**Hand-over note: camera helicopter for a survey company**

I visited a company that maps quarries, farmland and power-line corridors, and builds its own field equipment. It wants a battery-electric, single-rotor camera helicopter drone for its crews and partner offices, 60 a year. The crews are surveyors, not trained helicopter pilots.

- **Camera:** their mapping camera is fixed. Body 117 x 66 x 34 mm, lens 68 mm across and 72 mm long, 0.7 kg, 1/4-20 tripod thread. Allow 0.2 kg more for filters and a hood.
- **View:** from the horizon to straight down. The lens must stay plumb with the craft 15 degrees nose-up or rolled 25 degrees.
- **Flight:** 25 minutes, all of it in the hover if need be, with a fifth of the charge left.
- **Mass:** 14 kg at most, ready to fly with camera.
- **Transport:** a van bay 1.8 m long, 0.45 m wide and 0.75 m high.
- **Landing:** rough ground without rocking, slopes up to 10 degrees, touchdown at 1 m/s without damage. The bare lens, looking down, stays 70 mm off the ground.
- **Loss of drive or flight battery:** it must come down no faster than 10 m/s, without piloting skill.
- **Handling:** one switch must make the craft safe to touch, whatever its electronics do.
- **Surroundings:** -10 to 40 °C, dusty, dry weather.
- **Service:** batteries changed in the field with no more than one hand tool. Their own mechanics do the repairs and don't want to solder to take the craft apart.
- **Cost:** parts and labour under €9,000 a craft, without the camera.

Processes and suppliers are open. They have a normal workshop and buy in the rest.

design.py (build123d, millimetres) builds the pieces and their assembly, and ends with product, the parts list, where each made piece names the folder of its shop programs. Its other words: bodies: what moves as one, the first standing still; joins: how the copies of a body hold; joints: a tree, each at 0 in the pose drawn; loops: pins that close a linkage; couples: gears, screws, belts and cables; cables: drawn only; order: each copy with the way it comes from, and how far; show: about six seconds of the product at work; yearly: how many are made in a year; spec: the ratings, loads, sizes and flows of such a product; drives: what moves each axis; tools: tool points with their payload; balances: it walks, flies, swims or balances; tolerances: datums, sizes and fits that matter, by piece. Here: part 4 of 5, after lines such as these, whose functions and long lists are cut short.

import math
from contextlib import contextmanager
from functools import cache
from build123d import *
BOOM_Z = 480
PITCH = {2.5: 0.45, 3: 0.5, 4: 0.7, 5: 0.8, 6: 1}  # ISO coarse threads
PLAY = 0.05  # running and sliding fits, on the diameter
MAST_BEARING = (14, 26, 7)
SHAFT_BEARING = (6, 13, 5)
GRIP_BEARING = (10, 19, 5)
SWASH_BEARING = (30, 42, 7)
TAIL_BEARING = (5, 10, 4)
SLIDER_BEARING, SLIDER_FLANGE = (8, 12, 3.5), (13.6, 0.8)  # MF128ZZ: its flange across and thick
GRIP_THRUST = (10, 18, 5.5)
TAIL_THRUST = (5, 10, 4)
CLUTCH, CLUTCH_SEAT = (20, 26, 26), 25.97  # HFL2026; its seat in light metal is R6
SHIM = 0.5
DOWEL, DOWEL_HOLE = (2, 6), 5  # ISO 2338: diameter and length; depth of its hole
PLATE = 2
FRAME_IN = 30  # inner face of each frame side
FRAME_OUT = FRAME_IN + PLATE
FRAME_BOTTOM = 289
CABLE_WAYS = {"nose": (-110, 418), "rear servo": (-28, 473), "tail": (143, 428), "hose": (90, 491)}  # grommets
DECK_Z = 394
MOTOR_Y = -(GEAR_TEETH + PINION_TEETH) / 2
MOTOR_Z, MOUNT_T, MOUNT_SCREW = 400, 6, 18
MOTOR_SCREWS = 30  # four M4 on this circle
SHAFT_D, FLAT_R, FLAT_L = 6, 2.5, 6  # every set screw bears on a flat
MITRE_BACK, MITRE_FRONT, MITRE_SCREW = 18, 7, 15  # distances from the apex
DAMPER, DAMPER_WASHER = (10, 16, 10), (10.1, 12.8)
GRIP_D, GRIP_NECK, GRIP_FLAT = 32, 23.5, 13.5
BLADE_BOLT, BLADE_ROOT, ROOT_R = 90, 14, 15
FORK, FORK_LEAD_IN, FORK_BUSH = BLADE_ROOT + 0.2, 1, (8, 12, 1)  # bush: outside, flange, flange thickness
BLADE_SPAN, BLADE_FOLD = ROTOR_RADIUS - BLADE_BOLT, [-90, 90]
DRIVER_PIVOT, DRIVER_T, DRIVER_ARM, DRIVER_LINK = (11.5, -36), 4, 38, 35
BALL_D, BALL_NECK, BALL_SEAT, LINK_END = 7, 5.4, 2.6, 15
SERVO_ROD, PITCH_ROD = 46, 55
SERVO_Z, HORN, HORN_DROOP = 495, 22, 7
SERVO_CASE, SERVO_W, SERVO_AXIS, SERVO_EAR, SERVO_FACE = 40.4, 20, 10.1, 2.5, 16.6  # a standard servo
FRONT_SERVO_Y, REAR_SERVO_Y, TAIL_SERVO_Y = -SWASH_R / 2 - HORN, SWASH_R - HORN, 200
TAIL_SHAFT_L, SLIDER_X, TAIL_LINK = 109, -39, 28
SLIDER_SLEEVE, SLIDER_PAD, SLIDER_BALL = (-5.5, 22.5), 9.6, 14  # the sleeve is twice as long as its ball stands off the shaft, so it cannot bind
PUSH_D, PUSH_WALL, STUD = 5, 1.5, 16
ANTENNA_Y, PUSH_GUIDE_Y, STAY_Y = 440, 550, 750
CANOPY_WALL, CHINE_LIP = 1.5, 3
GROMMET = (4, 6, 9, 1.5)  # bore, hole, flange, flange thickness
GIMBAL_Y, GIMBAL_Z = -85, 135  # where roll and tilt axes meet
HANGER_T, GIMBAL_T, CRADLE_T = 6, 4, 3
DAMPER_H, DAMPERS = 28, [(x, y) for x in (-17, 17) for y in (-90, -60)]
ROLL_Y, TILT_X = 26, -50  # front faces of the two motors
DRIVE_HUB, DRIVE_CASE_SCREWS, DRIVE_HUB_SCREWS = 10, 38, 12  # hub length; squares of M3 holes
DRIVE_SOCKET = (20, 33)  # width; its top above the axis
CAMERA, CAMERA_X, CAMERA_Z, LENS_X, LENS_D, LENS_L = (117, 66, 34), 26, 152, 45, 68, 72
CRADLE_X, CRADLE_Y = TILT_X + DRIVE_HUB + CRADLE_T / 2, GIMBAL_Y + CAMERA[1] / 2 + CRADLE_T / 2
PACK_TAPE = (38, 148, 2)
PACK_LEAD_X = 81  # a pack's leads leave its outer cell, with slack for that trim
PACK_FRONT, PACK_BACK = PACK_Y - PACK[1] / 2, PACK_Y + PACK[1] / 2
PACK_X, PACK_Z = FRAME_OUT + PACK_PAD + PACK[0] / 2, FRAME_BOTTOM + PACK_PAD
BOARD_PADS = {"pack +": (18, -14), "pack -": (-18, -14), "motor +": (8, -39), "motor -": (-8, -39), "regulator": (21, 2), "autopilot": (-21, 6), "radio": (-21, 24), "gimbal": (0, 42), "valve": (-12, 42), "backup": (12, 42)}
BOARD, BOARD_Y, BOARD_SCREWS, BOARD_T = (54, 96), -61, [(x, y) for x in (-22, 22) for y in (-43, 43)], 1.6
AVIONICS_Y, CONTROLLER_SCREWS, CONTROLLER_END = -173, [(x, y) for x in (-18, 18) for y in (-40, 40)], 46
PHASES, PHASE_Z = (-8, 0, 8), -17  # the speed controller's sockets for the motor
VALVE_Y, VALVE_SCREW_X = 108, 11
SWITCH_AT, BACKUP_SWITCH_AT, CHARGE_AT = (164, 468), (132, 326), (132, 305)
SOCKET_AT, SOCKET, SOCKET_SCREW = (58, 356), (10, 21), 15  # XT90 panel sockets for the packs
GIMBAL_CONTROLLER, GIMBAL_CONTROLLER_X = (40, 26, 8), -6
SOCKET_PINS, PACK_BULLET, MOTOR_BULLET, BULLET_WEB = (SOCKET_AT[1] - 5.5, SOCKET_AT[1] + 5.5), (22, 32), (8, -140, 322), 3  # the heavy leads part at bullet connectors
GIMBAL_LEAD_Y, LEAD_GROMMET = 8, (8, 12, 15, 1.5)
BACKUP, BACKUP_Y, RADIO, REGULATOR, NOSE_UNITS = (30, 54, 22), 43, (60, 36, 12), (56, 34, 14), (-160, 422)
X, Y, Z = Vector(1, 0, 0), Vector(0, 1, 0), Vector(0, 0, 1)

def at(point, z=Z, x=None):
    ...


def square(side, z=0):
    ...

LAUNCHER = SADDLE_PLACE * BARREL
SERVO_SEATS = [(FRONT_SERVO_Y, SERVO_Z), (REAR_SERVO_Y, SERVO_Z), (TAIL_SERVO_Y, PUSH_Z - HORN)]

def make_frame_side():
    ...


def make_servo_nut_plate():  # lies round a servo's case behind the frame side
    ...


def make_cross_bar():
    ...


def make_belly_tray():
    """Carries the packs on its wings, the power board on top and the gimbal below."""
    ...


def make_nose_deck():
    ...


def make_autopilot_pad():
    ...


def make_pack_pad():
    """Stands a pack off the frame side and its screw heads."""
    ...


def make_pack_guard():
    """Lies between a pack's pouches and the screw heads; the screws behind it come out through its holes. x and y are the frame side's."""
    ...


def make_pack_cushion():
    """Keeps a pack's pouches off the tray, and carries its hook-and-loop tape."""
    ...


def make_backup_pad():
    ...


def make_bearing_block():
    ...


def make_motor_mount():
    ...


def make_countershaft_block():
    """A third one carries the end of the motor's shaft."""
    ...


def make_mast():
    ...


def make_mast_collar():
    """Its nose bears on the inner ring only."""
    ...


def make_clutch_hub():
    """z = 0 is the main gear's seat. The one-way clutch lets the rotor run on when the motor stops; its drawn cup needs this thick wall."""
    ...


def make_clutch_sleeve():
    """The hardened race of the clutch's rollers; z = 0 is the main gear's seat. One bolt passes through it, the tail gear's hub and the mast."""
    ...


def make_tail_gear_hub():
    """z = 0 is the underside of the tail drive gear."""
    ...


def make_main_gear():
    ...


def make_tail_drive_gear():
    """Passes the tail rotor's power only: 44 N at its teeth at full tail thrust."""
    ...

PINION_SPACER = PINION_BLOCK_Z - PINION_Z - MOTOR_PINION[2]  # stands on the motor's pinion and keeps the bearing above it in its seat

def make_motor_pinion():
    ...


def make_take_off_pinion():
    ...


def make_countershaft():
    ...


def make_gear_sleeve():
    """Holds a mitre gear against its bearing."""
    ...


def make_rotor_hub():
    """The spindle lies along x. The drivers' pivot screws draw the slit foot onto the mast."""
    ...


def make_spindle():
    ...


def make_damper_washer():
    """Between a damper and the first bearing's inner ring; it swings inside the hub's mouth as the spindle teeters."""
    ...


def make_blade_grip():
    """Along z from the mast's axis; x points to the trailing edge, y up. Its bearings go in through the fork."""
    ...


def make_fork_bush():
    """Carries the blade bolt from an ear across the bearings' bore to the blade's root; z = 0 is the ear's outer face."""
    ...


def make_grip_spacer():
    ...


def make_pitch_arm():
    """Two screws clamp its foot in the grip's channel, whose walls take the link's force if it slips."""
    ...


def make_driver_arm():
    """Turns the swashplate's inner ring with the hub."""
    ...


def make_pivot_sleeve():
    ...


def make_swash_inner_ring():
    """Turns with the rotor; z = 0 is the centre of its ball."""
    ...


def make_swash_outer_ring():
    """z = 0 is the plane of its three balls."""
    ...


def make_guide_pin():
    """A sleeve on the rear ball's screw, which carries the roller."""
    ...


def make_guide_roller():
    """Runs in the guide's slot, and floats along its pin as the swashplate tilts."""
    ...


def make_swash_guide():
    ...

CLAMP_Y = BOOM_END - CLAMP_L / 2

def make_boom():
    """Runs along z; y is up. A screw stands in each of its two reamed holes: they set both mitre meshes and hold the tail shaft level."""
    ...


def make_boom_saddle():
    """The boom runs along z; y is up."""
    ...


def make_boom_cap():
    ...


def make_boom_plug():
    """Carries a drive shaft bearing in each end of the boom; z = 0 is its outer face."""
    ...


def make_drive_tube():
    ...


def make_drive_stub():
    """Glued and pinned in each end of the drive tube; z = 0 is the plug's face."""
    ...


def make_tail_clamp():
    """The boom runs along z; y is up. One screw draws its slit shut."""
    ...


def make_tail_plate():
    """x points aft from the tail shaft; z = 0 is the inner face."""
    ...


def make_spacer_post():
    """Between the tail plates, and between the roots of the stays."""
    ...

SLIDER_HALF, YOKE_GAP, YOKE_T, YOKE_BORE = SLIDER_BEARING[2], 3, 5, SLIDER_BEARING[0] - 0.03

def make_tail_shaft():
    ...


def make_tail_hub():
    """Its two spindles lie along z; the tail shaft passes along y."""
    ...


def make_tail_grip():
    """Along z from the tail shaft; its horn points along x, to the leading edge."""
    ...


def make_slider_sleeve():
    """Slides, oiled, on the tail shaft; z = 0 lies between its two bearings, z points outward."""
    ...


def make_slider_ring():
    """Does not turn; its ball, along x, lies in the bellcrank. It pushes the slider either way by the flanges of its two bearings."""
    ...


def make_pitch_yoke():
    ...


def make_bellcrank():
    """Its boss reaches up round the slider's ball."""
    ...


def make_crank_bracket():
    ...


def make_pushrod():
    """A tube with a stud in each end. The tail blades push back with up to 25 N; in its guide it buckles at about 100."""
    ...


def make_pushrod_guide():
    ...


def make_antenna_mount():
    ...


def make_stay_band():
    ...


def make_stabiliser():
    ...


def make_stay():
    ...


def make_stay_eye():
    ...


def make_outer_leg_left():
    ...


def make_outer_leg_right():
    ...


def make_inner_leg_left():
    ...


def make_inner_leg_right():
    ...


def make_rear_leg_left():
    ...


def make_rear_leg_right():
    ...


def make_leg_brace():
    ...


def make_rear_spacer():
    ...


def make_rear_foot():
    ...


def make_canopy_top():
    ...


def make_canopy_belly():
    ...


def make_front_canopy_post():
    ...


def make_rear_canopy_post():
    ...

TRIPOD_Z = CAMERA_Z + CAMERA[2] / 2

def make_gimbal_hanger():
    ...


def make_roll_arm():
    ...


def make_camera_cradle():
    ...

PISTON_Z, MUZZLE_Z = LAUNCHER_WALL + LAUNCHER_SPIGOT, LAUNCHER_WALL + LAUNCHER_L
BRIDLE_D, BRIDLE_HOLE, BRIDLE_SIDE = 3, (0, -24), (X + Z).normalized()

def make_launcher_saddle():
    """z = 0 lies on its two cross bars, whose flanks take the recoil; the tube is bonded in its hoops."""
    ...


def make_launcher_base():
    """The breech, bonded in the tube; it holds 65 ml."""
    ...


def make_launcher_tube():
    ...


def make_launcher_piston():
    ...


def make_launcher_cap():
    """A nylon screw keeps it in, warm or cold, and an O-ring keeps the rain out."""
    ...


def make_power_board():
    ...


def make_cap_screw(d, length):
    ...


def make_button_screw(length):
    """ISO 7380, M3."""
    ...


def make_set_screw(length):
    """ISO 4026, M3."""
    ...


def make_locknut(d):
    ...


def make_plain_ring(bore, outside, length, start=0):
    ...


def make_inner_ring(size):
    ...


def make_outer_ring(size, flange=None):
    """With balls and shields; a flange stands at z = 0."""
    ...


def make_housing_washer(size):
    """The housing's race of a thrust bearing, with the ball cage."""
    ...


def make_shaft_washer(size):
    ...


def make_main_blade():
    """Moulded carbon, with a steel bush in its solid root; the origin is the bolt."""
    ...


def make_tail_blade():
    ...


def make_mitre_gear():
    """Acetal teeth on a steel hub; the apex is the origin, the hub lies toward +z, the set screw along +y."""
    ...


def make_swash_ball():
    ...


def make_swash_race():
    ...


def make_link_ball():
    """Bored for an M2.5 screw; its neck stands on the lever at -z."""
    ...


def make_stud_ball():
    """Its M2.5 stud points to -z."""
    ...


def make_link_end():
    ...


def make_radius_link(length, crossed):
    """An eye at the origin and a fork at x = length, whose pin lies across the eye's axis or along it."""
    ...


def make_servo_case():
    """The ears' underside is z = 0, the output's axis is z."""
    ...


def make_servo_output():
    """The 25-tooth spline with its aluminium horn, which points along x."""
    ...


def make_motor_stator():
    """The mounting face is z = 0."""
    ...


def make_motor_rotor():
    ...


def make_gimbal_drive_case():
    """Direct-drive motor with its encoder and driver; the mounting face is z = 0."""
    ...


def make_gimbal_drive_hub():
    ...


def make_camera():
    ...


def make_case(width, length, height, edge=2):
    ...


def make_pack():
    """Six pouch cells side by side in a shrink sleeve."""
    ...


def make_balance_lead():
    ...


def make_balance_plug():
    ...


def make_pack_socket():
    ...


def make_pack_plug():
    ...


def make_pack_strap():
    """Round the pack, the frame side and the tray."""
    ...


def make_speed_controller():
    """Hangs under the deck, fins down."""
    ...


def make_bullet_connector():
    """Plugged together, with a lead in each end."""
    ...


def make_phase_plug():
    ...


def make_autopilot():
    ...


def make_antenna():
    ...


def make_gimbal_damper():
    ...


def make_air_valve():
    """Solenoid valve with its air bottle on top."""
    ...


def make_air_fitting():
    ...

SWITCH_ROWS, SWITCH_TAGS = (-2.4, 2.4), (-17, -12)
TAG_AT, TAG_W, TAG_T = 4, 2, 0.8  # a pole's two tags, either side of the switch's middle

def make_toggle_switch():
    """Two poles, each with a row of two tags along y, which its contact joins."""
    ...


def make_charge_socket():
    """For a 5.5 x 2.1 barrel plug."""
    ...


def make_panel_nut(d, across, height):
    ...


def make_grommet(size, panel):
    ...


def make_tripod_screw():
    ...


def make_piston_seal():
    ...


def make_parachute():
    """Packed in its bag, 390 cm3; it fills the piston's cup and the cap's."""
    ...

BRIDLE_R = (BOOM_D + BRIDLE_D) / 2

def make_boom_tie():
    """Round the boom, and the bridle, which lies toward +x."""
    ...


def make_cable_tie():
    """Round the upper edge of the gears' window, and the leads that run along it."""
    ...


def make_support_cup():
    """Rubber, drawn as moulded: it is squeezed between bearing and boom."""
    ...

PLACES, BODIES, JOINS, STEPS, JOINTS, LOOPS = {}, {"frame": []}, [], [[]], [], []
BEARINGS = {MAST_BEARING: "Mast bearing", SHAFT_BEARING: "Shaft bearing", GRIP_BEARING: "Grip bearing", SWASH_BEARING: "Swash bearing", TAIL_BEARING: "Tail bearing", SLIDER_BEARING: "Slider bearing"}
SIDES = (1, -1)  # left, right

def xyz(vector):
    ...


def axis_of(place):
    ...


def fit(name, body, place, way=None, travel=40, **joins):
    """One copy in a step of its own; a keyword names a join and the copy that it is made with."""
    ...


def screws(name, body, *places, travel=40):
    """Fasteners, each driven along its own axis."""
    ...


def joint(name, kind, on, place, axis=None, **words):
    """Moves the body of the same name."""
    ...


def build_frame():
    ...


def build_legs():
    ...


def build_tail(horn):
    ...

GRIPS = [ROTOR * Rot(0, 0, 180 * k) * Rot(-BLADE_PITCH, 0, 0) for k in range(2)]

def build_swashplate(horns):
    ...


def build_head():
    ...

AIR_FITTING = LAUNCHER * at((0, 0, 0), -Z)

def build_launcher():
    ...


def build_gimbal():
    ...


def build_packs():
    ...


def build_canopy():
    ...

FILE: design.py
def build_blades():
    for k, grip in enumerate(GRIPS, 1):
        name, bolt = f"blade {k}", grip * Pos(BLADE_BOLT, 0, 0)
        blade = fit("Main blade", name, bolt, grip.x_axis.direction, 60)
        ears = [bolt * at(Z * s * GRIP_FLAT, Z * s) for s in SIDES]
        bushes = [fit("Fork bush", f"grip {k}", ear, axis_of(ear), 15) for ear in ears]
        for fastener, ear in zip(("Blade bolt", "Locknut M5"), ears):
            screws(fastener, f"grip {k}", ear * Pos(0, 0, FORK_BUSH[2]))
        joint(name, "hinge", f"grip {k}", bolt, range=BLADE_FOLD, holds_by=[blade, bushes[0]])


HORNS = build_frame()
build_legs()
build_tail(HORNS["tail servo"])
build_swashplate(HORNS)
build_head()
build_launcher()
build_gimbal()
build_packs()
build_canopy()
build_blades()

if __name__ == "__main__":
    assembly = Compound(children=[
        *[place * make_frame_side() for place in PLACES["Frame side"]],  # Frame side
        *[place * make_cross_bar() for place in PLACES["Cross bar"]],  # Cross bar
        *[place * make_servo_nut_plate() for place in PLACES["Servo nut plate"]],  # Servo nut plate
        *[place * make_belly_tray() for place in PLACES["Belly tray"]],  # Belly tray
        *[place * make_nose_deck() for place in PLACES["Nose deck"]],  # Nose deck
        *[place * make_autopilot_pad() for place in PLACES["Autopilot pad"]],  # Autopilot pad
        *[place * make_pack_pad() for place in PLACES["Pack pad"]],  # Pack pad
        *[place * make_pack_guard() for place in PLACES["Pack guard"]],  # Pack guard
        *[place * make_pack_cushion() for place in PLACES["Pack cushion"]],  # Pack cushion
        *[place * make_backup_pad() for place in PLACES["Backup pad"]],  # Backup pad
        *[place * make_bearing_block() for place in PLACES["Bearing block"]],  # Bearing block
        *[place * make_motor_mount() for place in PLACES["Motor mount"]],  # Motor mount
        *[place * make_countershaft_block() for place in PLACES["Countershaft block"]],  # Countershaft block
        *[place * make_mast() for place in PLACES["Mast"]],  # Mast
        *[place * make_mast_collar() for place in PLACES["Mast collar"]],  # Mast collar
        *[place * make_clutch_hub() for place in PLACES["Clutch hub"]],  # Clutch hub
        *[place * make_clutch_sleeve() for place in PLACES["Clutch sleeve"]],  # Clutch sleeve
        *[place * make_tail_gear_hub() for place in PLACES["Tail gear hub"]],  # Tail gear hub
        *[place * make_main_gear() for place in PLACES["Main gear"]],  # Main gear
        *[place * make_tail_drive_gear() for place in PLACES["Tail drive gear"]],  # Tail drive gear
        *[place * make_motor_pinion() for place in PLACES["Motor pinion"]],  # Motor pinion
        *[place * make_take_off_pinion() for place in PLACES["Take-off pinion"]],  # Take-off pinion
        *[place * make_countershaft() for place in PLACES["Countershaft"]],  # Countershaft
        *[place * make_gear_sleeve() for place in PLACES["Gear sleeve"]],  # Gear sleeve
        *[place * make_rotor_hub() for place in PLACES["Rotor hub"]],  # Rotor hub
        *[place * make_spindle() for place in PLACES["Spindle"]],  # Spindle
        *[place * make_damper_washer() for place in PLACES["Damper washer"]],  # Damper washer
        *[place * make_blade_grip() for place in PLACES["Blade grip"]],  # Blade grip
        *[place * make_fork_bush() for place in PLACES["Fork bush"]],  # Fork bush
        *[place * make_grip_spacer() for place in PLACES["Grip spacer"]],  # Grip spacer
        *[place * make_pitch_arm() for place in PLACES["Pitch arm"]],  # Pitch arm
        *[place * make_driver_arm() for place in PLACES["Driver arm"]],  # Driver arm
        *[place * make_pivot_sleeve() for place in PLACES["Pivot sleeve"]],  # Pivot sleeve
        *[place * make_swash_inner_ring() for place in PLACES["Swash inner ring"]],  # Swash inner ring
        *[place * make_swash_outer_ring() for place in PLACES["Swash outer ring"]],  # Swash outer ring
        *[place * make_guide_pin() for place in PLACES["Guide pin"]],  # Guide pin
        *[place * make_guide_roller() for place in PLACES["Guide roller"]],  # Guide roller
        *[place * make_swash_guide() for place in PLACES["Swash guide"]],  # Swash guide
        *[place * make_boom() for place in PLACES["Boom"]],  # Boom
        *[place * make_boom_saddle() for place in PLACES["Boom saddle"]],  # Boom saddle
        *[place * make_boom_cap() for place in PLACES["Boom cap"]],  # Boom cap
        *[place * make_boom_plug() for place in PLACES["Boom plug"]],  # Boom plug
        *[place * make_drive_tube() for place in PLACES["Drive tube"]],  # Drive tube
        *[place * make_drive_stub() for place in PLACES["Drive stub"]],  # Drive stub
        *[place * make_tail_clamp() for place in PLACES["Tail clamp"]],  # Tail clamp
        *[place * make_tail_plate() for place in PLACES["Tail plate"]],  # Tail plate
        *[place * make_spacer_post() for place in PLACES["Spacer post"]],  # Spacer post
        *[place * make_tail_shaft() for place in PLACES["Tail shaft"]],  # Tail shaft
        *[place * make_tail_hub() for place in PLACES["Tail hub"]],  # Tail hub
        *[place * make_tail_grip() for place in PLACES["Tail grip"]],  # Tail grip
        *[place * make_slider_sleeve() for place in PLACES["Slider sleeve"]],  # Slider sleeve
        *[place * make_slider_ring() for place in PLACES["Slider ring"]],  # Slider ring
        *[place * make_pitch_yoke() for place in PLACES["Pitch yoke"]],  # Pitch yoke
        *[place * make_bellcrank() for place in PLACES["Bellcrank"]],  # Bellcrank
        *[place * make_crank_bracket() for place in PLACES["Crank bracket"]],  # Crank bracket
        *[place * make_pushrod() for place in PLACES["Pushrod"]],  # Pushrod
        *[place * make_pushrod_guide() for place in PLACES["Pushrod guide"]],  # Pushrod guide
        *[place * make_antenna_mount() for place in PLACES["Antenna mount"]],  # Antenna mount
        *[place * make_stay_band() for place in PLACES["Stay band"]],  # Stay band
        *[place * make_stabiliser() for place in PLACES["Stabiliser"]],  # Stabiliser
        *[place * make_stay() for place in PLACES["Stay"]],  # Stay
        *[place * make_stay_eye() for place in PLACES["Stay eye"]],  # Stay eye
        *[place * make_outer_leg_left() for place in PLACES["Outer leg left"]],  # Outer leg left
        *[place * make_outer_leg_right() for place in PLACES["Outer leg right"]],  # Outer leg right
        *[place * make_inner_leg_left() for place in PLACES["Inner leg left"]],  # Inner leg left
        *[place * make_inner_leg_right() for place in PLACES["Inner leg right"]],  # Inner leg right
        *[place * make_rear_leg_left() for place in PLACES["Rear leg left"]],  # Rear leg left
        *[place * make_rear_leg_right() for place in PLACES["Rear leg right"]],  # Rear leg right
        *[place * make_leg_brace() for place in PLACES["Leg brace"]],  # Leg brace
        *[place * make_rear_spacer() for place in PLACES["Rear spacer"]],  # Rear spacer
        *[place * make_rear_foot() for place in PLACES["Rear foot"]],  # Rear foot
        *[place * make_canopy_top() for place in PLACES["Canopy top"]],  # Canopy top
        *[place * make_canopy_belly() for place in PLACES["Canopy belly"]],  # Canopy belly
        *[place * make_front_canopy_post() for place in PLACES["Front canopy post"]],  # Front canopy post
        *[place * make_rear_canopy_post() for place in PLACES["Rear canopy post"]],  # Rear canopy post
        *[place * make_gimbal_hanger() for place in PLACES["Gimbal hanger"]],  # Gimbal hanger
        *[place * make_roll_arm() for place in PLACES["Roll arm"]],  # Roll arm
        *[place * make_camera_cradle() for place in PLACES["Camera cradle"]],  # Camera cradle
        *[place * make_launcher_saddle() for place in PLACES["Launcher saddle"]],  # Launcher saddle
        *[place * make_launcher_base() for place in PLACES["Launcher base"]],  # Launcher base
        *[place * make_launcher_tube() for place in PLACES["Launcher tube"]],  # Launcher tube
        *[place * make_launcher_piston() for place in PLACES["Launcher piston"]],  # Launcher piston
        *[place * make_launcher_cap() for place in PLACES["Launcher cap"]],  # Launcher cap
        *[place * make_power_board() for place in PLACES["Power board"]],  # Power board
        *[place * make_main_blade() for place in PLACES["Main blade"]],  # Main blade
        *[place * make_tail_blade() for place in PLACES["Tail blade"]],  # Tail blade
        *[place * make_cap_screw(5, 38) for place in PLACES["Blade bolt"]],  # Blade bolt
        *[place * make_cap_screw(3, 20) for place in PLACES["Tail blade bolt"]],  # Tail blade bolt
        *[place * make_button_screw(6) for place in PLACES["Screw M3x6"]],  # Screw M3x6
        *[place * make_button_screw(8) for place in PLACES["Screw M3x8"]],  # Screw M3x8
        *[place * make_button_screw(10) for place in PLACES["Screw M3x10"]],  # Screw M3x10
        *[place * make_button_screw(12) for place in PLACES["Screw M3x12"]],  # Screw M3x12
        *[place * make_button_screw(20) for place in PLACES["Screw M3x20"]],  # Screw M3x20
        *[place * make_cap_screw(2.5, 12) for place in PLACES["Screw M2.5x12"]],  # Screw M2.5x12
        *[place * make_cap_screw(2.5, 30) for place in PLACES["Screw M2.5x30"]],  # Screw M2.5x30
        *[place * make_cap_screw(3, 12) for place in PLACES["Cap screw M3x12"]],  # Cap screw M3x12
        *[place * make_cap_screw(3, 25) for place in PLACES["Screw M3x25"]],  # Screw M3x25
        *[place * make_cap_screw(4, 12) for place in PLACES["Screw M4x12"]],  # Screw M4x12
        *[place * make_cap_screw(4, 25) for place in PLACES["Screw M4x25"]],  # Screw M4x25
        *[place * make_cap_screw(4, 30) for place in PLACES["Screw M4x30"]],  # Screw M4x30
        *[place * make_cap_screw(6, 12) for place in PLACES["Screw M6x12"]],  # Screw M6x12
        *[place * make_cap_screw(3, 6) for place in PLACES["Cap screw M3x6"]],  # Cap screw M3x6
        *[place * make_set_screw(3) for place in PLACES["Set screw M3x3"]],  # Set screw M3x3
        *[place * make_set_screw(4) for place in PLACES["Set screw M3x4"]],  # Set screw M3x4
        *[place * make_locknut(3) for place in PLACES["Locknut M3"]],  # Locknut M3
        *[place * make_locknut(4) for place in PLACES["Locknut M4"]],  # Locknut M4
        *[place * make_locknut(5) for place in PLACES["Locknut M5"]],  # Locknut M5
        *[place * make_plain_ring(3.2, 7, 0.5) for place in PLACES["Washer M3"]],  # Washer M3
        *[place * make_plain_ring(6.4, 12, 1.6) for place in PLACES["Washer M6"]],  # Washer M6
        *[place * make_plain_ring(0, *DOWEL) for place in PLACES["Pin 2x6"]],  # Pin 2x6
        *[place * make_plain_ring(0, 2, 8) for place in PLACES["Pin 2x8"]],  # Pin 2x8
        *[place * make_plain_ring(0, 2, 10) for place in PLACES["Pin 2x10"]],  # Pin 2x10
        *[place * make_plain_ring(3, 4, 4, -4) for place in PLACES["Insert"]],  # Insert
        *[place * make_plain_ring(0, 3, SERVO_ROD, -SERVO_ROD) for place in PLACES["Servo rod"]],  # Servo rod
        *[place * make_plain_ring(0, 3, PITCH_ROD, -PITCH_ROD) for place in PLACES["Pitch rod"]],  # Pitch rod
        *[place * make_plain_ring(0, 3, STUD, -STUD) for place in PLACES["Pushrod stud"]],  # Pushrod stud
        *[place * make_plain_ring(3, 6, 10) for place in PLACES["Threaded spacer"]],  # Threaded spacer
        *[place * make_plain_ring(3.2, 6, 8) for place in PLACES["Plain spacer 8"]],  # Plain spacer 8
        *[place * make_plain_ring(3.2, 6, 10) for place in PLACES["Plain spacer 10"]],  # Plain spacer 10
        *[place * make_inner_ring(MAST_BEARING) for place in PLACES["Mast bearing inner ring"]],  # Mast bearing inner ring
        *[place * make_outer_ring(MAST_BEARING) for place in PLACES["Mast bearing outer ring"]],  # Mast bearing outer ring
        *[place * make_inner_ring(SHAFT_BEARING) for place in PLACES["Shaft bearing inner ring"]],  # Shaft bearing inner ring
        *[place * make_outer_ring(SHAFT_BEARING) for place in PLACES["Shaft bearing outer ring"]],  # Shaft bearing outer ring
        *[place * make_inner_ring(GRIP_BEARING) for place in PLACES["Grip bearing inner ring"]],  # Grip bearing inner ring
        *[place * make_outer_ring(GRIP_BEARING) for place in PLACES["Grip bearing outer ring"]],  # Grip bearing outer ring
        *[place * make_inner_ring(SWASH_BEARING) for place in PLACES["Swash bearing inner ring"]],  # Swash bearing inner ring
        *[place * make_outer_ring(SWASH_BEARING) for place in PLACES["Swash bearing outer ring"]],  # Swash bearing outer ring
        *[place * make_inner_ring(TAIL_BEARING) for place in PLACES["Tail bearing inner ring"]],  # Tail bearing inner ring
        *[place * make_outer_ring(TAIL_BEARING) for place in PLACES["Tail bearing outer ring"]],  # Tail bearing outer ring
        *[place * make_inner_ring(SLIDER_BEARING) for place in PLACES["Slider bearing inner ring"]],  # Slider bearing inner ring
        *[place * make_outer_ring(SLIDER_BEARING, SLIDER_FLANGE) for place in PLACES["Slider bearing outer ring"]],  # Slider bearing outer ring
        *[place * make_housing_washer(GRIP_THRUST) for place in PLACES["Grip thrust bearing housing race"]],  # Grip thrust bearing housing race
        *[place * make_shaft_washer(GRIP_THRUST) for place in PLACES["Grip thrust bearing shaft race"]],  # Grip thrust bearing shaft race
        *[place * make_housing_washer(TAIL_THRUST) for place in PLACES["Tail thrust bearing housing race"]],  # Tail thrust bearing housing race
        *[place * make_shaft_washer(TAIL_THRUST) for place in PLACES["Tail thrust bearing shaft race"]],  # Tail thrust bearing shaft race
        *[place * make_plain_ring(10.1, 12.8, SHIM) for place in PLACES["Grip shim"]],  # Grip shim
        *[place * make_plain_ring(8, TAIL_BEARING[1] - 0.1, SHIM) for place in PLACES["Tail shim"]],  # Tail shim
        *[place * make_plain_ring(8.05, 9.4, YOKE_GAP) for place in PLACES["Slider shim"]],  # Slider shim
        *[place * make_plain_ring(SHAFT_D + PLAY, 8, PINION_SPACER) for place in PLACES["Pinion spacer"]],  # Pinion spacer
        *[place * make_plain_ring(*CLUTCH) for place in PLACES["One-way clutch"]],  # One-way clutch
        *[place * make_plain_ring(DAMPER[0] - 0.25, DAMPER[1] + 0.4, DAMPER[2]) for place in PLACES["Head damper"]],  # Head damper
        *[place * make_support_cup() for place in PLACES["Support cup"]],  # Support cup
        *[place * make_mitre_gear() for place in PLACES["Mitre gear"]],  # Mitre gear
        *[place * make_swash_ball() for place in PLACES["Swash ball"]],  # Swash ball
        *[place * make_swash_race() for place in PLACES["Swash race"]],  # Swash race
        *[place * make_link_ball() for place in PLACES["Link ball"]],  # Link ball
        *[place * make_link_end() for place in PLACES["Link end"]],  # Link end
        *[place * make_stud_ball() for place in PLACES["Slider ball"]],  # Slider ball
        *[place * make_radius_link(DRIVER_LINK, True) for place in PLACES["Driver link"]],  # Driver link
        *[place * make_link_ball() for place in PLACES["Driver link ball"]],  # Driver link ball
        *[place * make_radius_link(TAIL_LINK, False) for place in PLACES["Tail link"]],  # Tail link
        *[place * make_link_ball() for place in PLACES["Tail link ball"]],  # Tail link ball
        *[place * make_servo_case() for place in PLACES["Servo case"]],  # Servo case
        *[place * make_servo_output() for place in PLACES["Servo output"]],  # Servo output
        *[place * make_motor_stator() for place in PLACES["Motor stator"]],  # Motor stator
        *[place * make_motor_rotor() for place in PLACES["Motor rotor"]],  # Motor rotor
        *[place * make_gimbal_drive_case() for place in PLACES["Gimbal drive case"]],  # Gimbal drive case
        *[place * make_gimbal_drive_hub() for place in PLACES["Gimbal drive hub"]],  # Gimbal drive hub
        *[place * make_gimbal_damper() for place in PLACES["Gimbal damper"]],  # Gimbal damper
        *[place * make_case(*GIMBAL_CONTROLLER) for place in PLACES["Gimbal controller"]],  # Gimbal controller
        *[place * make_camera() for place in PLACES["Camera"]],  # Camera
        *[place * make_tripod_screw() for place in PLACES["Tripod screw"]],  # Tripod screw
        *[place * make_pack() for place in PLACES["Flight pack"]],  # Flight pack
        *[place * make_balance_lead() for place in PLACES["Balance lead"]],  # Balance lead
        *[place * make_balance_plug() for place in PLACES["Balance plug"]],  # Balance plug
        *[place * make_pack_socket() for place in PLACES["Pack socket"]],  # Pack socket
        *[place * make_pack_plug() for place in PLACES["Pack plug"]],  # Pack plug
        *[place * make_pack_strap() for place in PLACES["Pack strap"]],  # Pack strap
        *[place * make_case(*PACK_TAPE) for place in PLACES["Pack tape"]],  # Pack tape
        *[place * make_bullet_connector() for place in PLACES["Bullet connector"]],  # Bullet connector
        *[place * make_phase_plug() for place in PLACES["Phase plug"]],  # Phase plug
        *[place * make_case(*BACKUP) for place in PLACES["Backup pack"]],  # Backup pack
        *[place * make_speed_controller() for place in PLACES["Speed controller"]],  # Speed controller
        *[place * make_autopilot() for place in PLACES["Autopilot"]],  # Autopilot
        *[place * make_case(*RADIO) for place in PLACES["Radio"]],  # Radio
        *[place * make_case(*REGULATOR) for place in PLACES["Regulator"]],  # Regulator
        *[place * make_antenna() for place in PLACES["Satellite antenna"]],  # Satellite antenna
        *[place * make_toggle_switch() for place in PLACES["Arming switch"]],  # Arming switch
        *[place * make_toggle_switch() for place in PLACES["Backup switch"]],  # Backup switch
        *[place * make_panel_nut(6, 8, 2) for place in PLACES["Switch nut"]],  # Switch nut
        *[place * make_charge_socket() for place in PLACES["Charge socket"]],  # Charge socket
        *[place * make_panel_nut(8, 10, 2) for place in PLACES["Socket nut"]],  # Socket nut
        *[place * make_air_valve() for place in PLACES["Air valve"]],  # Air valve
        *[place * make_air_fitting() for place in PLACES["Air fitting"]],  # Air fitting
        *[place * make_parachute() for place in PLACES["Parachute"]],  # Parachute
        *[place * make_piston_seal() for place in PLACES["Piston seal"]],  # Piston seal
        *[place * make_piston_seal() for place in PLACES["Cap seal"]],  # Cap seal

        *[place * make_cap_screw(4, 6) for place in PLACES["Shear screw"]],  # Shear screw
        *[place * make_button_screw(6) for place in PLACES["Cap shear screw"]],  # Cap shear screw
        *[place * make_grommet(GROMMET, CANOPY_WALL) for place in PLACES["Grommet"]],  # Grommet
        *[place * make_grommet(LEAD_GROMMET, PLATE) for place in PLACES["Lead grommet"]],  # Lead grommet
        *[place * make_cable_tie() for place in PLACES["Cable tie"]],  # Cable tie
        *[place * make_boom_tie() for place in PLACES["Boom tie"]],  # Boom tie
    ])

# ================================================================ materials and bought units
PLATE_ALLOY, SHEET_ALLOY, SHAFT_STEEL, ACETAL, BRASS = "aluminium 6061-T6", "aluminium 5052-H32", "alloy steel 42CrMo4", "acetal (POM)", "brass C360"
BLACK, BLACK_PLASTIC = "#26282d anodised", "black plastic"
MADE = {
    (PLATE_ALLOY, BLACK): ["Frame side", "Cross bar", "Belly tray", "Nose deck", "Bearing block", "Motor mount", "Countershaft block", "Rotor hub", "Pitch arm", "Driver arm", "Swash outer ring", "Boom", "Boom saddle",
                           "Boom cap", "Boom plug", "Tail clamp", "Tail plate", "Spacer post", "Tail grip", "Slider ring", "Pitch yoke", "Bellcrank", "Crank bracket", "Stabiliser", "Stay", "Leg brace", "Rear spacer",
                           "Front canopy post", "Rear canopy post", "Launcher base", "Launcher tube", "Pushrod", "Servo nut plate"],
    (PLATE_ALLOY, "aluminium"): ["Mast collar", "Clutch hub", "Tail gear hub", "Take-off pinion", "Blade grip", "Grip spacer", "Swash inner ring", "Drive tube"],
    ("aluminium 7075-T6", BLACK): ["Outer leg left", "Outer leg right", "Inner leg left", "Inner leg right", "Rear leg left", "Rear leg right"],  # they spring back from a touchdown at 1.3 m/s
    (SHEET_ALLOY, BLACK): ["Gimbal hanger", "Roll arm", "Camera cradle"],
    (SHAFT_STEEL, "steel"): ["Mast", "Countershaft", "Spindle", "Tail shaft"],
    ("case-hardening steel 16MnCr5", "blackened steel"): ["Motor pinion"],
    ("case-hardening steel 16MnCr5", "steel"): ["Clutch sleeve"],
    (SHAFT_STEEL, "blackened steel"): ["Tail hub"],
    ("stainless steel 303", "stainless steel"): ["Drive stub", "Fork bush"],
    (BRASS, "brass"): ["Gear sleeve", "Damper washer", "Pivot sleeve", "Guide pin", "Guide roller", "Slider sleeve"],
    (ACETAL, "white plastic"): ["Main gear", "Tail drive gear", "Rear foot", "Launcher piston"],
    (ACETAL, BLACK_PLASTIC): ["Swash guide", "Launcher cap"],
    ("ABS", BLACK_PLASTIC): ["Pack guard"],
    ("PA12", BLACK_PLASTIC): ["Pushrod guide", "Antenna mount", "Stay band", "Stay eye", "Launcher saddle"],
    ("ABS", "#2b2f38 paint"): ["Canopy top"],
    ("ABS", "#a9a898 paint"): ["Canopy belly"],
    ("foam", "black foam"): ["Autopilot pad", "Pack pad", "Pack cushion", "Backup pad"],
    ("FR4", "green"): ["Power board"],
}


def thread(d, start, way, length, male=False, pitch=None):
    return {"male": male, "d": d, "pitch": pitch or PITCH[d], "from": xyz(start), "to": xyz(Vector(start) + way * length)}


def unit(name, material, finish, grams, *threads, **words):
    return {"bought": name, "material": material, "finish": finish, "grams": grams, **({"threads": list(threads)} if threads else {}), **words}


def rings(size, name, inner, outer):
    return {f"{BEARINGS[size]} {part} ring": unit(name, "steel", "steel", grams) for part, grams in (("inner", inner), ("outer", outer))}


ORIGIN = (0, 0, 0)
MOTOR = "brushless outrunner motor 4530, 310 rpm/V, 12 cells, 45 A continuous, 90 A peak, shaft 6 x 55"
SERVO = "hobby servo standard 65 g, digital, 7.4 V, 3.2 N m, with 22 mm horn"
GIMBAL_DRIVE = "gimbal motor 54 mm, direct drive, with encoder, driver and slip ring, 12 V, 0.35 N m continuous, 0.5 N m at 1 A"
BALL_LINK, PACK_NAME = "ball link M3 with 7 mm ball", "lithium polymer pack, 6 cells, 22.2 V 20 Ah, with protection and thermistor"
BOUGHT = {  # screws that go into metal are set with medium threadlocker
    **{f"Screw M3x{length}": {"bought": f"ISO7380 M3x{length}", "finish": "zinc steel" if length in (6, 20) else "blackened steel"} for length in (6, 8, 10, 12, 20)},
    **{f"Screw {size}": {"bought": f"ISO4762 {size}", "finish": "blackened steel"} for size in ("M2.5x12", "M2.5x30", "M3x25", "M4x12", "M4x25", "M4x30", "M6x12")},
    **{name: {"bought": standard} for name, standard in {
        "Cap screw M3x6": "ISO4762 M3x6", "Cap screw M3x12": "ISO4762 M3x12", "Set screw M3x3": "ISO4026 M3x3", "Set screw M3x4": "ISO4026 M3x4", "Locknut M4": "ISO10511 M4", "Pushrod stud": f"ROD M3x{STUD}",
        "Piston seal": "ORING 63x2.5", "Cap seal": "ORING 63x2.5", "Charge socket": "JACK 5.5x2.1", "Pin 2x6": "ISO2338 2x6",
        "Locknut M3": "ISO10511 M3", "Locknut M5": "ISO7040 M5", "Washer M3": "ISO7089 M3", "Washer M6": "ISO7089 M6", "Pin 2x8": "ISO2338 2x8",
        "Pin 2x10": "ISO2338 2x10", "Insert": "INSERT M3x4", "Servo rod": f"ROD M3x{SERVO_ROD}", "Pitch rod": f"ROD M3x{PITCH_ROD}", "Shaft bearing inner ring": "BEARING 686", "Shaft bearing outer ring": "BEARING 686",
        "Grip bearing inner ring": "BEARING 6800", "Grip bearing outer ring": "BEARING 6800"}.items()},
    # A main blade pulls 1.9 kN at 1200 rpm, and a tail blade 0.3 kN; the bolts are plain through both ears.
    "Main blade": unit("carbon main rotor blade 810 mm, 14 mm root with 5 mm bush, one of a balanced pair", "carbon fibre", "#cfcbbd paint", 260),
    "Tail blade": unit("carbon tail rotor blade 115 mm, 5 mm root with 3 mm bush, one of a balanced pair", "carbon fibre", "#cfcbbd paint", 8),
    "Blade bolt": unit("shanked blade bolt M5 x 38, class 12.9, plain for 28", "steel", "blackened steel", 7.2, thread(5, (0, 0, -28), -Z, 10, True)),
    "Tail blade bolt": unit("shanked blade bolt M3 x 20, class 12.9, plain for 13", "steel", "blackened steel", 1.5, thread(3, (0, 0, -13), -Z, 7, True)),
    **rings(MAST_BEARING, "ball bearing 14 x 26 x 7, shielded", 4, 10), **rings(SWASH_BEARING, "thin section bearing 30 x 42 x 7, radial, 2.9 kN", 9, 15),
    **rings(TAIL_BEARING, "ball bearing MR105, 5 x 10 x 4", 0.4, 0.9), **rings(SLIDER_BEARING, "flanged ball bearing MF128ZZ, 8 x 12 x 3.5", 0.4, 0.9),
    **{f"{name} thrust bearing {race} race": unit(f"thrust ball bearing {size}", "steel", "steel", grams * share)
       for name, size, grams in (("Grip", "F10-18M, 10 x 18 x 5.5", 5), ("Tail", "F5-10M, 5 x 10 x 4", 1.2)) for race, share in (("housing", 0.6), ("shaft", 0.4))},
    "Grip shim": unit("shim ring 10 x 13 x 0.5", "steel", "steel", 0.2), "Tail shim": unit("shim ring 8 x 10 x 0.5", "steel", "steel", 0.1), "Slider shim": unit("spacer ring 8 x 9.4 x 3", "steel", "steel", 0.4),
    "Pinion spacer": unit(f"spacer ring 6 x 8 x {PINION_SPACER}", "steel", "steel", 2.5),
    "Threaded spacer": unit("aluminium round spacer M3 x 10, threaded, outside 6", "aluminium", "aluminium", 0.61, thread(3, ORIGIN, Z, 10)),
    **{f"Plain spacer {length}": unit(f"aluminium round spacer M3 x {length}, plain, outside 6", "aluminium", "aluminium", 0.055 * length) for length in (8, 10)},
    "One-way clutch": unit("one-way roller clutch with bearings HFL2026, 20 x 26 x 26, 28.5 N m", "steel", "steel", 36),
    "Head damper": unit("rotor head damper 10 x 16 x 10, 80 Shore A", "rubber", "black rubber", 1.5),
    "Support cup": unit("drive shaft bearing holder for a 25 mm boom", "rubber", "black rubber", 1.6),
    "Mitre gear": unit("acetal mitre gear on a steel hub, module 1.5, 16 teeth, 6 mm bore, to run dry", ACETAL, "white plastic", 8, thread(3, (0, 7, MITRE_SCREW), -Y, 4)),
    "Swash ball": unit("swashplate ball joint 14 x 26", "steel", "steel", 19), "Swash race": unit("swashplate ball joint 14 x 26", "steel", "brass", 11),
    "Link ball": unit(BALL_LINK, "steel", "steel", 1.3), "Link end": unit(BALL_LINK, "PA6", BLACK_PLASTIC, 0.4, thread(3, (LINK_END, 0, 0), -X, LINK_END - 7.5)),
    "Slider ball": unit("link ball 7 mm with M2.5 x 3 stud", "steel", "steel", 1.6, thread(2.5, (0, 0, SLIDER_PAD - SLIDER_BALL), -Z, 3, True)),
    **{f"{name} link{part}": unit(f"radius link {length} mm with 7 mm ball", material, finish, 1.2)
       for name, length in (("Driver", DRIVER_LINK), ("Tail", TAIL_LINK)) for part, material, finish in (("", "PA6", BLACK_PLASTIC), (" ball", "steel", "steel"))},
    "Servo case": unit(SERVO, "aluminium", BLACK_PLASTIC, 60), "Servo output": unit(SERVO, "aluminium", "aluminium", 5, thread(2.5, (HORN, 0, SERVO_FACE), -Z, 4)),
    "Motor stator": unit(MOTOR, "steel", BLACK, 320, *[thread(4, p, -Z, 7) for p in square(MOTOR_SCREWS / math.sqrt(2))]), "Motor rotor": unit(MOTOR, "steel", "steel", 200),
    "Gimbal drive case": unit(GIMBAL_DRIVE, "aluminium", BLACK, 210, *[thread(3, p, -Z, 7) for p in square(DRIVE_CASE_SCREWS)]),
    "Gimbal drive hub": unit(GIMBAL_DRIVE, "aluminium", BLACK, 50, *[thread(3, p, -Z, 7) for p in square(DRIVE_HUB_SCREWS, DRIVE_HUB)]),
    "Gimbal damper": unit("rubber vibration mount 17 x 28, M3 female ends", "rubber", "black rubber", 8, thread(3, ORIGIN, Z, 7), thread(3, (0, 0, DAMPER_H), -Z, 7)),
    "Gimbal controller": unit("two-axis gimbal controller with inertial sensor, CAN, 12 V, with 8 V 1 A camera supply and shutter output", "ABS", BLACK_PLASTIC, 14),
    "Camera": unit("mirrorless mapping camera with lens", "ABS", BLACK_PLASTIC, 700, thread(6.35, (LENS_X - CAMERA_X, CAMERA[1] / 2, TRIPOD_Z - CAMERA_Z), -Y, 6, pitch=1.27)),
    "Tripod screw": unit("tripod screw 1/4-20 x 8", "steel", "steel", 5, thread(6.35, ORIGIN, -Z, 8, True, 1.27)),
    "Flight pack": unit(PACK_NAME, "PVC", "#4b4d48 plastic", 2050), "Balance lead": unit(PACK_NAME, "PVC", "#b3261e plastic", 6), "Balance plug": unit(PACK_NAME, "PA6", "white plastic", 4),
    "Pack socket": unit("XT90 panel socket, 90 A", "PA6", BLACK_PLASTIC, 11), "Pack plug": unit("XT90 anti-spark plug, 90 A", "PA6", BLACK_PLASTIC, 9),
    "Pack strap": unit("hook-and-loop battery strap 20 x 400", "fabric", "black fabric", 7, flexible=True),
    "Pack tape": unit("self-adhesive hook-and-loop tape, 38 wide, 450 N in shear", "fabric", "black fabric", 4),
    "Bullet connector": unit("6 mm bullet plug and socket in their sleeve, 100 A", "PA6", BLACK_PLASTIC, 6), "Phase plug": unit("4 mm bullet plug in its sleeve, 70 A", "PA6", BLACK_PLASTIC, 1.5),
    "Backup pack": unit("lithium polymer pack, 3 cells, 11.1 V 0.85 Ah, with protection, balancer and thermistor, XT30 load socket and JST XH charge socket", "PVC", "blue plastic", 75),
    "Speed controller": unit("brushless speed controller with governor, 12 cells, 120 A, with plug-in throttle lead", "aluminium", BLACK, 190, *[thread(3, (*p, 0), -Z, 6) for p in CONTROLLER_SCREWS]),
    "Autopilot": unit("autopilot with inertial unit and barometer, 5 to 8.4 V 0.5 A, with CAN and 5 V ports", "ABS", BLACK_PLASTIC, 75),
    "Radio": unit("encrypted data radio with antenna, 12 V 0.6 A", "aluminium", BLACK, 55),
    "Regulator": unit("servo regulator 12 cells to 7.4 V 12 A, with backup input and voltage telemetry", "aluminium", BLACK, 60),
    "Satellite antenna": unit("satellite receiver with compass, 5 V 0.1 A", "ABS", BLACK_PLASTIC, 33),
    **{f"{name} switch": unit("locking toggle switch, two-pole, 6 mm bush, 28 V 6 A", "brass", "nickel", 7, thread(6, ORIGIN, Z, 8, True, 0.75)) for name in ("Arming", "Backup")},
    "Socket nut": unit("panel nut M8 x 1", "brass", "nickel", 0.6, thread(8, ORIGIN, Z, 2, pitch=1)),
    "Switch nut": unit("panel nut M6 x 0.75", "brass", "nickel", 0.5, thread(6, ORIGIN, Z, 2, pitch=0.75)),
    "Air valve": unit("solenoid valve 12 V 4 W, with plug-in coil lead and 60 ml air bottle, 20 bar", "aluminium", "aluminium", 130, *[thread(3, (s * VALVE_SCREW_X, 0, 0), Z, 6) for s in SIDES]),
    "Air fitting": unit("miniature push-in air fitting, M5 to 4 mm tube, 20 bar", "brass", "nickel", 4, thread(5, ORIGIN, -Z, 4, True)),
    "Parachute": unit("packed parachute, 1.8 m2 open area with a drag coefficient of at least 1.5, light ripstop nylon, in its bag, with 4 kN aramid bridle", "fabric", "orange fabric", 170),  # the craft sinks at 7 to 8.6 m/s
    "Shear screw": unit("nylon cap screw M4 x 6", "PA6", BLACK_PLASTIC, 0.25, thread(4, ORIGIN, -Z, 6, True)),
    "Cap shear screw": unit("nylon button head screw M3 x 6", "PA6", BLACK_PLASTIC, 0.1, thread(3, ORIGIN, -Z, 6, True)),
    "Boom tie": unit("cable tie 2.5 x 140, breaks at 80 N", "PA6", BLACK_PLASTIC, 0.3, flexible=True),
    "Cable tie": unit("cable tie 2.5 x 100", "PA6", BLACK_PLASTIC, 0.2, flexible=True),
    "Grommet": unit("rubber grommet for a 6 mm hole, 6 x 4, 1.5 mm panel", "rubber", "black rubber", 0.23, flexible=True),
    "Lead grommet": unit("rubber grommet for a 12 mm hole, 12 x 8, 2 mm panel", "rubber", "black rubber", 0.7, flexible=True),
}
PIECES = {name: {"folder": name.lower().replace(" ", "_").replace("-", "_"), "material": material, "finish": finish} for (material, finish), names in MADE.items() for name in names} | BOUGHT


# ================================================================ cables
def cable(d, colour, *corners, body="frame"):
    """Straight runs between the corners, bent at a little over three diameters."""
    points = [Vector(c) for c in corners]
    ways = [(b - a).normalized() for a, b in zip(points, points[1:])]
    through = [(points[0], ways[0])]
    for corner, before, after in zip(points[1:], ways, ways[1:]):
        setback = 3.2 * d * math.tan(math.radians(before.get_angle(after)) / 2)
        through += [(corner - before * setback, before), (corner + after * setback, after)]
    return {"d": d, "finish": f"{colour} rubber", "through": [[body, xyz(p), xyz(way)] for p, way in [*through, (points[-1], ways[-1])]]}


def from_board(pad, z):
    """A lead rises from its pad or socket to that height."""
    x, y = BOARD_PADS[pad]
    return (x, BOARD_Y + y, FRAME_BOTTOM + 10 + BOARD_T), (x, BOARD_Y + y, z)


def from_autopilot(x, row, y):
    """A lead runs aft from the rail."""
    return (x, AVIONICS_Y + 36, DECK_Z + 16 + 4 * row), (x, y, DECK_Z + 16 + 4 * row)


def through(name, side, y=0.0, z=0.0, inside=20, outside=42):
    """The corners on both sides of a grommet in a frame side."""
    return [(side * x, CABLE_WAYS[name][0] + y, CABLE_WAYS[name][1] + z) for x in (inside, outside)]


def along_rail(side, z, y=0.0):
    """Under the ties above the gears, and down past the front saddle."""
    x = side * (FRAME_IN - 3.2)
    return (x, -90 + y, z), (x, 86, z), (x, 102, z - 17)


def to_switch(spot, row, x, z):
    """A lead comes from that height to a pole's nearer tag."""
    return (x, spot[0] + SWITCH_ROWS[row], z), (x, spot[0] + SWITCH_ROWS[row], spot[1] + math.copysign(TAG_AT + TAG_W / 2, z - spot[1]))


def to_far_tag(spot, row, x, z, beside=3.5):
    """A lead comes from that height, passes beside a pole's nearer tag and slants in to the other one."""
    out, near = math.copysign(1, SWITCH_ROWS[row]), math.copysign(1, z - spot[1])
    face, tag = spot[0] + SWITCH_ROWS[row] + out * TAG_T / 2, spot[1] - near * TAG_AT
    return (x, face + out * beside, z), (x, face + out * beside, tag + near * beside), (x, face, tag)


def pole_link(spot, end):
    """A bare wire soldered across both poles, at their lower (-1) or upper (1) tags."""
    x, half = FRAME_IN + sum(SWITCH_TAGS) / 2, SWITCH_ROWS[1] - TAG_T / 2
    return cable(1, "red", *[(x, spot[0] + s * half, spot[1] + end * TAG_AT) for s in SIDES]) | {"finish": "copper"}


def heavy_leads(side, pole, colour):
    """From a pack's socket to the board and on to the speed controller, each in two lengths."""
    pack = lambda y: (side * PACK_BULLET[0], y, SOCKET_PINS[0])
    motor = lambda y, z=MOTOR_BULLET[2]: (side * MOTOR_BULLET[0], y, z)
    return [cable(5, colour, pack(SOCKET_AT[0] - 5), pack(PACK_BULLET[1] + BULLET_WEB)),
            cable(5, colour, *from_board(f"pack {pole}", 326), (side * 15, -14, 326), pack(12), pack(PACK_BULLET[1] - BULLET_WEB)),
            cable(5, colour, *from_board(f"motor {pole}", MOTOR_BULLET[2]), motor(MOTOR_BULLET[1] + BULLET_WEB)),
            cable(5, colour, motor(MOTOR_BULLET[1] - BULLET_WEB), motor(-180), motor(-238, 350), motor(-238, 380), motor(AVIONICS_Y - CONTROLLER_END, 380))]


def bridle():
    """From the parachute through the cap, along the boom over its fittings, and hitched round it at the tail."""
    beside = lambda y, r=BRIDLE_R: BRIDLE_SIDE * r + Vector(0, y, BOOM_Z)
    hops = [beside(y + dy, r) for y, half in ((ANTENNA_Y, 8), (PUSH_GUIDE_Y, 4), (STAY_Y, 12)) for dy, r in ((-half - 20, BRIDLE_R), (-half - 3, BRIDLE_R + 3.2), (half + 3, BRIDLE_R + 3.2), (half + 20, BRIDLE_R))]
    mouth, hitch = [(LAUNCHER * Pos(*BRIDLE_HOLE, MUZZLE_Z + z)).position for z in (0, 12)], CLAMP_Y - 18
    cord = cable(BRIDLE_D, "black", *mouth, beside(262, 22), beside(304, 20), beside(330), *hops, beside(hitch - 20))
    for k in range(5):
        way = BRIDLE_SIDE.rotate(Axis.Y, 40 + 90 * k)
        cord["through"].append(["frame", xyz(way * (BRIDLE_R + 0.1) + Vector(0, hitch - 3 + 1.5 * k, BOOM_Z)), xyz(way.rotate(Axis.Y, 90))])
    return cord | {"finish": "black fabric"}


REGULATOR_BACK, RADIO_BACK, CONTROLLER_BACK = NOSE_UNITS[0] + REGULATOR[0] / 2, NOSE_UNITS[0] + RADIO[0] / 2, AVIONICS_Y + CONTROLLER_END
FITTING_TIP = [(AIR_FITTING * Pos(0, 0, z)).position for z in (13, 27)]
SERVO_BACK, BACKUP_TOP, VALVE_FRONT = SERVO_AXIS - SERVO_CASE, PACK_Z + BACKUP[2], VALVE_Y - 15
CONTROLLER_LEADS = (CRADLE_Y + CRADLE_T / 2 + GIMBAL_CONTROLLER[2] / 2, TRIPOD_Z - GIMBAL_CONTROLLER[1] / 2)
CABLES = [
    # packs to their sockets, the series link, sockets to the board, board to the speed controller, and its three phases
    *[cable(5, "black", (s * PACK_LEAD_X, PACK_BACK, z), (s * PACK_LEAD_X, SOCKET_AT[0], z), (s * (FRAME_OUT + 20.5), SOCKET_AT[0], z)) for s in SIDES for z in SOCKET_PINS],
    *[cable(5, "black", *[(s * x, SOCKET_AT[0], SOCKET_PINS[1]) for x in (18, BULLET_WEB)]) for s in SIDES],
    *heavy_leads(1, "+", "red"),
    *heavy_leads(-1, "-", "black"),
    *[cable(3.2, "black", (x, CONTROLLER_BACK + 3, DECK_Z + PHASE_Z), (x, -108, DECK_Z + PHASE_Z), (x, -108, MOTOR_Z - 2), (x, MOTOR_Y - math.sqrt(27 ** 2 - x ** 2), MOTOR_Z - 2)) for x in PHASES],
    # throttle: autopilot to arming switch, and from there to the speed controller
    cable(2, "grey", *from_autopilot(6, 1, -122), (10, -104, 452), *along_rail(1, 467.4), *to_switch(SWITCH_AT, 0, 16.8, 450.4)),
    cable(2, "grey", (13, CONTROLLER_BACK, 379), (13, -104, 379), (13, -102, 448), *along_rail(1, 469.6, 4), (22, 140, 455), *to_far_tag(SWITCH_AT, 0, 14.2, 454)),
    # regulator: from the board, and to the autopilot
    cable(3, "red", *from_board("regulator", 314), (26, -78, 314), (14, -104, 318), (17, -107, 360), *through("nose", 1, 1.8, 1.4, 17, 43), (42, REGULATOR_BACK, 426)),
    cable(3, "black", *from_autopilot(17, 0, -126), *through("nose", 1, -1.8, 1.4, 19), (42, REGULATOR_BACK, 418)),
    # radio: data and supply; the board's sense and firing lead
    cable(3, "grey", *from_autopilot(-17, 0, -126), *through("nose", -1, -1, -1.5, 19), (-40, RADIO_BACK, 412)),
    cable(2, "red", *from_board("radio", 334), (-26, -98, 334), *through("nose", -1, 1.5, 1.5, 23, 40), (-39, RADIO_BACK, 426)),
    cable(3, "grey", *from_board("autopilot", 314), (-26, -78, 314), (-14, -103, 318), (-16, -103, 360), (-20, -102, 410), (-5, -110, 410), (-5, AVIONICS_Y + 36, 410)),
    # front, rear and tail servos
    *[cable(2.5, "black", *from_autopilot(s * 10, 1, -118), (s * 10, -104, SERVO_Z), (s * 10, FRONT_SERVO_Y + SERVO_BACK, SERVO_Z)) for s in SIDES],
    cable(2.5, "black", *from_autopilot(13, 1, -120), (19, -100, 473), *through("rear servo", 1), (42, -13, 476), (42, -13, SERVO_Z), (42, REAR_SERVO_Y + SERVO_BACK, SERVO_Z)),
    cable(2.5, "black", *from_autopilot(-13, 1, -118), *along_rail(-1, 466), *through("tail", -1, outside=50), (-50, TAIL_SERVO_Y + SERVO_BACK, SERVO_SEATS[2][1])),
    # satellite receiver, from the autopilot's 5 V port
    cable(3, "black", (2, AVIONICS_Y + 19, 426), (2, -122, 426), (8, -104, 446), *along_rail(1, 464.6, -4), *through("tail", 1, inside=18, outside=54), (61, 166, 432), (62, 170, 458), (44, 176, 498),
          (34, 206, 508), (4, 250, 499), (0, 290, 499), (0, 330, 494.5), (0, 380, 494.5), (0, 402, 515), (0, ANTENNA_Y - 22, 515)),
    # parachute valve: board to arming switch, and from there to the coil
    cable(2, "black", *from_board("valve", 320), (20, 24, 334), (24, 70, 338), (26, 124, 392), *to_far_tag(SWITCH_AT, 1, 16.8, 436)),
    cable(2, "black", (6, VALVE_FRONT, 304), (6, 80, 304), (21, 82, 342), (22, 124, 394), *to_switch(SWITCH_AT, 1, 14.2, 440)),
    # backup pack: to its charge socket, to its switch's lower tags, and from the upper ones to the board and the regulator; two links put the poles in parallel
    cable(2, "red", (12, BACKUP_Y + BACKUP[1] / 2, 308), (12, 78, 308), (21, 88, CHARGE_AT[1]), (21, CHARGE_AT[0] - 3.25, CHARGE_AT[1])),
    cable(2.5, "red", (10, 62, BACKUP_TOP), (10, 62, 330), (20, 100, 348), (20, 116, 348), *to_far_tag(BACKUP_SWITCH_AT, 0, 16.5, 348)),
    cable(2, "red", *from_board("backup", 320), (20, 66, 322), (23, 92, 324), (23, 108, 353), (23, 120, 353), *to_switch(BACKUP_SWITCH_AT, 0, 14, 353)),
    cable(2.5, "red", (41, REGULATOR_BACK, 410), *through("nose", 1, 0, -2.2, 23, 41)[::-1], (26, -98, 330), (26.5, 66, 329), (27, 104, 357), (27, 120, 357), *to_switch(BACKUP_SWITCH_AT, 1, 16.8, 357)),
    *[pole_link(BACKUP_SWITCH_AT, end) for end in (-1, 1)],
    # gimbal: 12 V from the board and CAN from the autopilot to the roll drive, on to the tilt drive and the gimbal controller, and from there to the camera
    cable(3.5, "black", *from_board("gimbal", 318), *[(1.6, y, z) for y, z in ((GIMBAL_LEAD_Y, 318), (GIMBAL_LEAD_Y, 262), (40, 240), (ROLL_Y + 7, 196), (ROLL_Y + 7, GIMBAL_Z + DRIVE_SOCKET[1]))]),
    cable(2.5, "black", *from_autopilot(-13, 0, -107), (-12, -107, 336), *[(-2, y, z) for y, z in ((-60, 335), (GIMBAL_LEAD_Y, 335), (GIMBAL_LEAD_Y, 262), (40, 240), (ROLL_Y + 7, 196), (ROLL_Y + 7, GIMBAL_Z + DRIVE_SOCKET[1]))]),
    cable(3, "black", (0, ROLL_Y - DRIVE_HUB, GIMBAL_Z), (0, 0, GIMBAL_Z), (TILT_X - 7, -6, GIMBAL_Z), *[(TILT_X - 7, y, GIMBAL_Z + DRIVE_SOCKET[1] - 3) for y in (-44, GIMBAL_Y + DRIVE_SOCKET[0] / 2)], body="roll"),
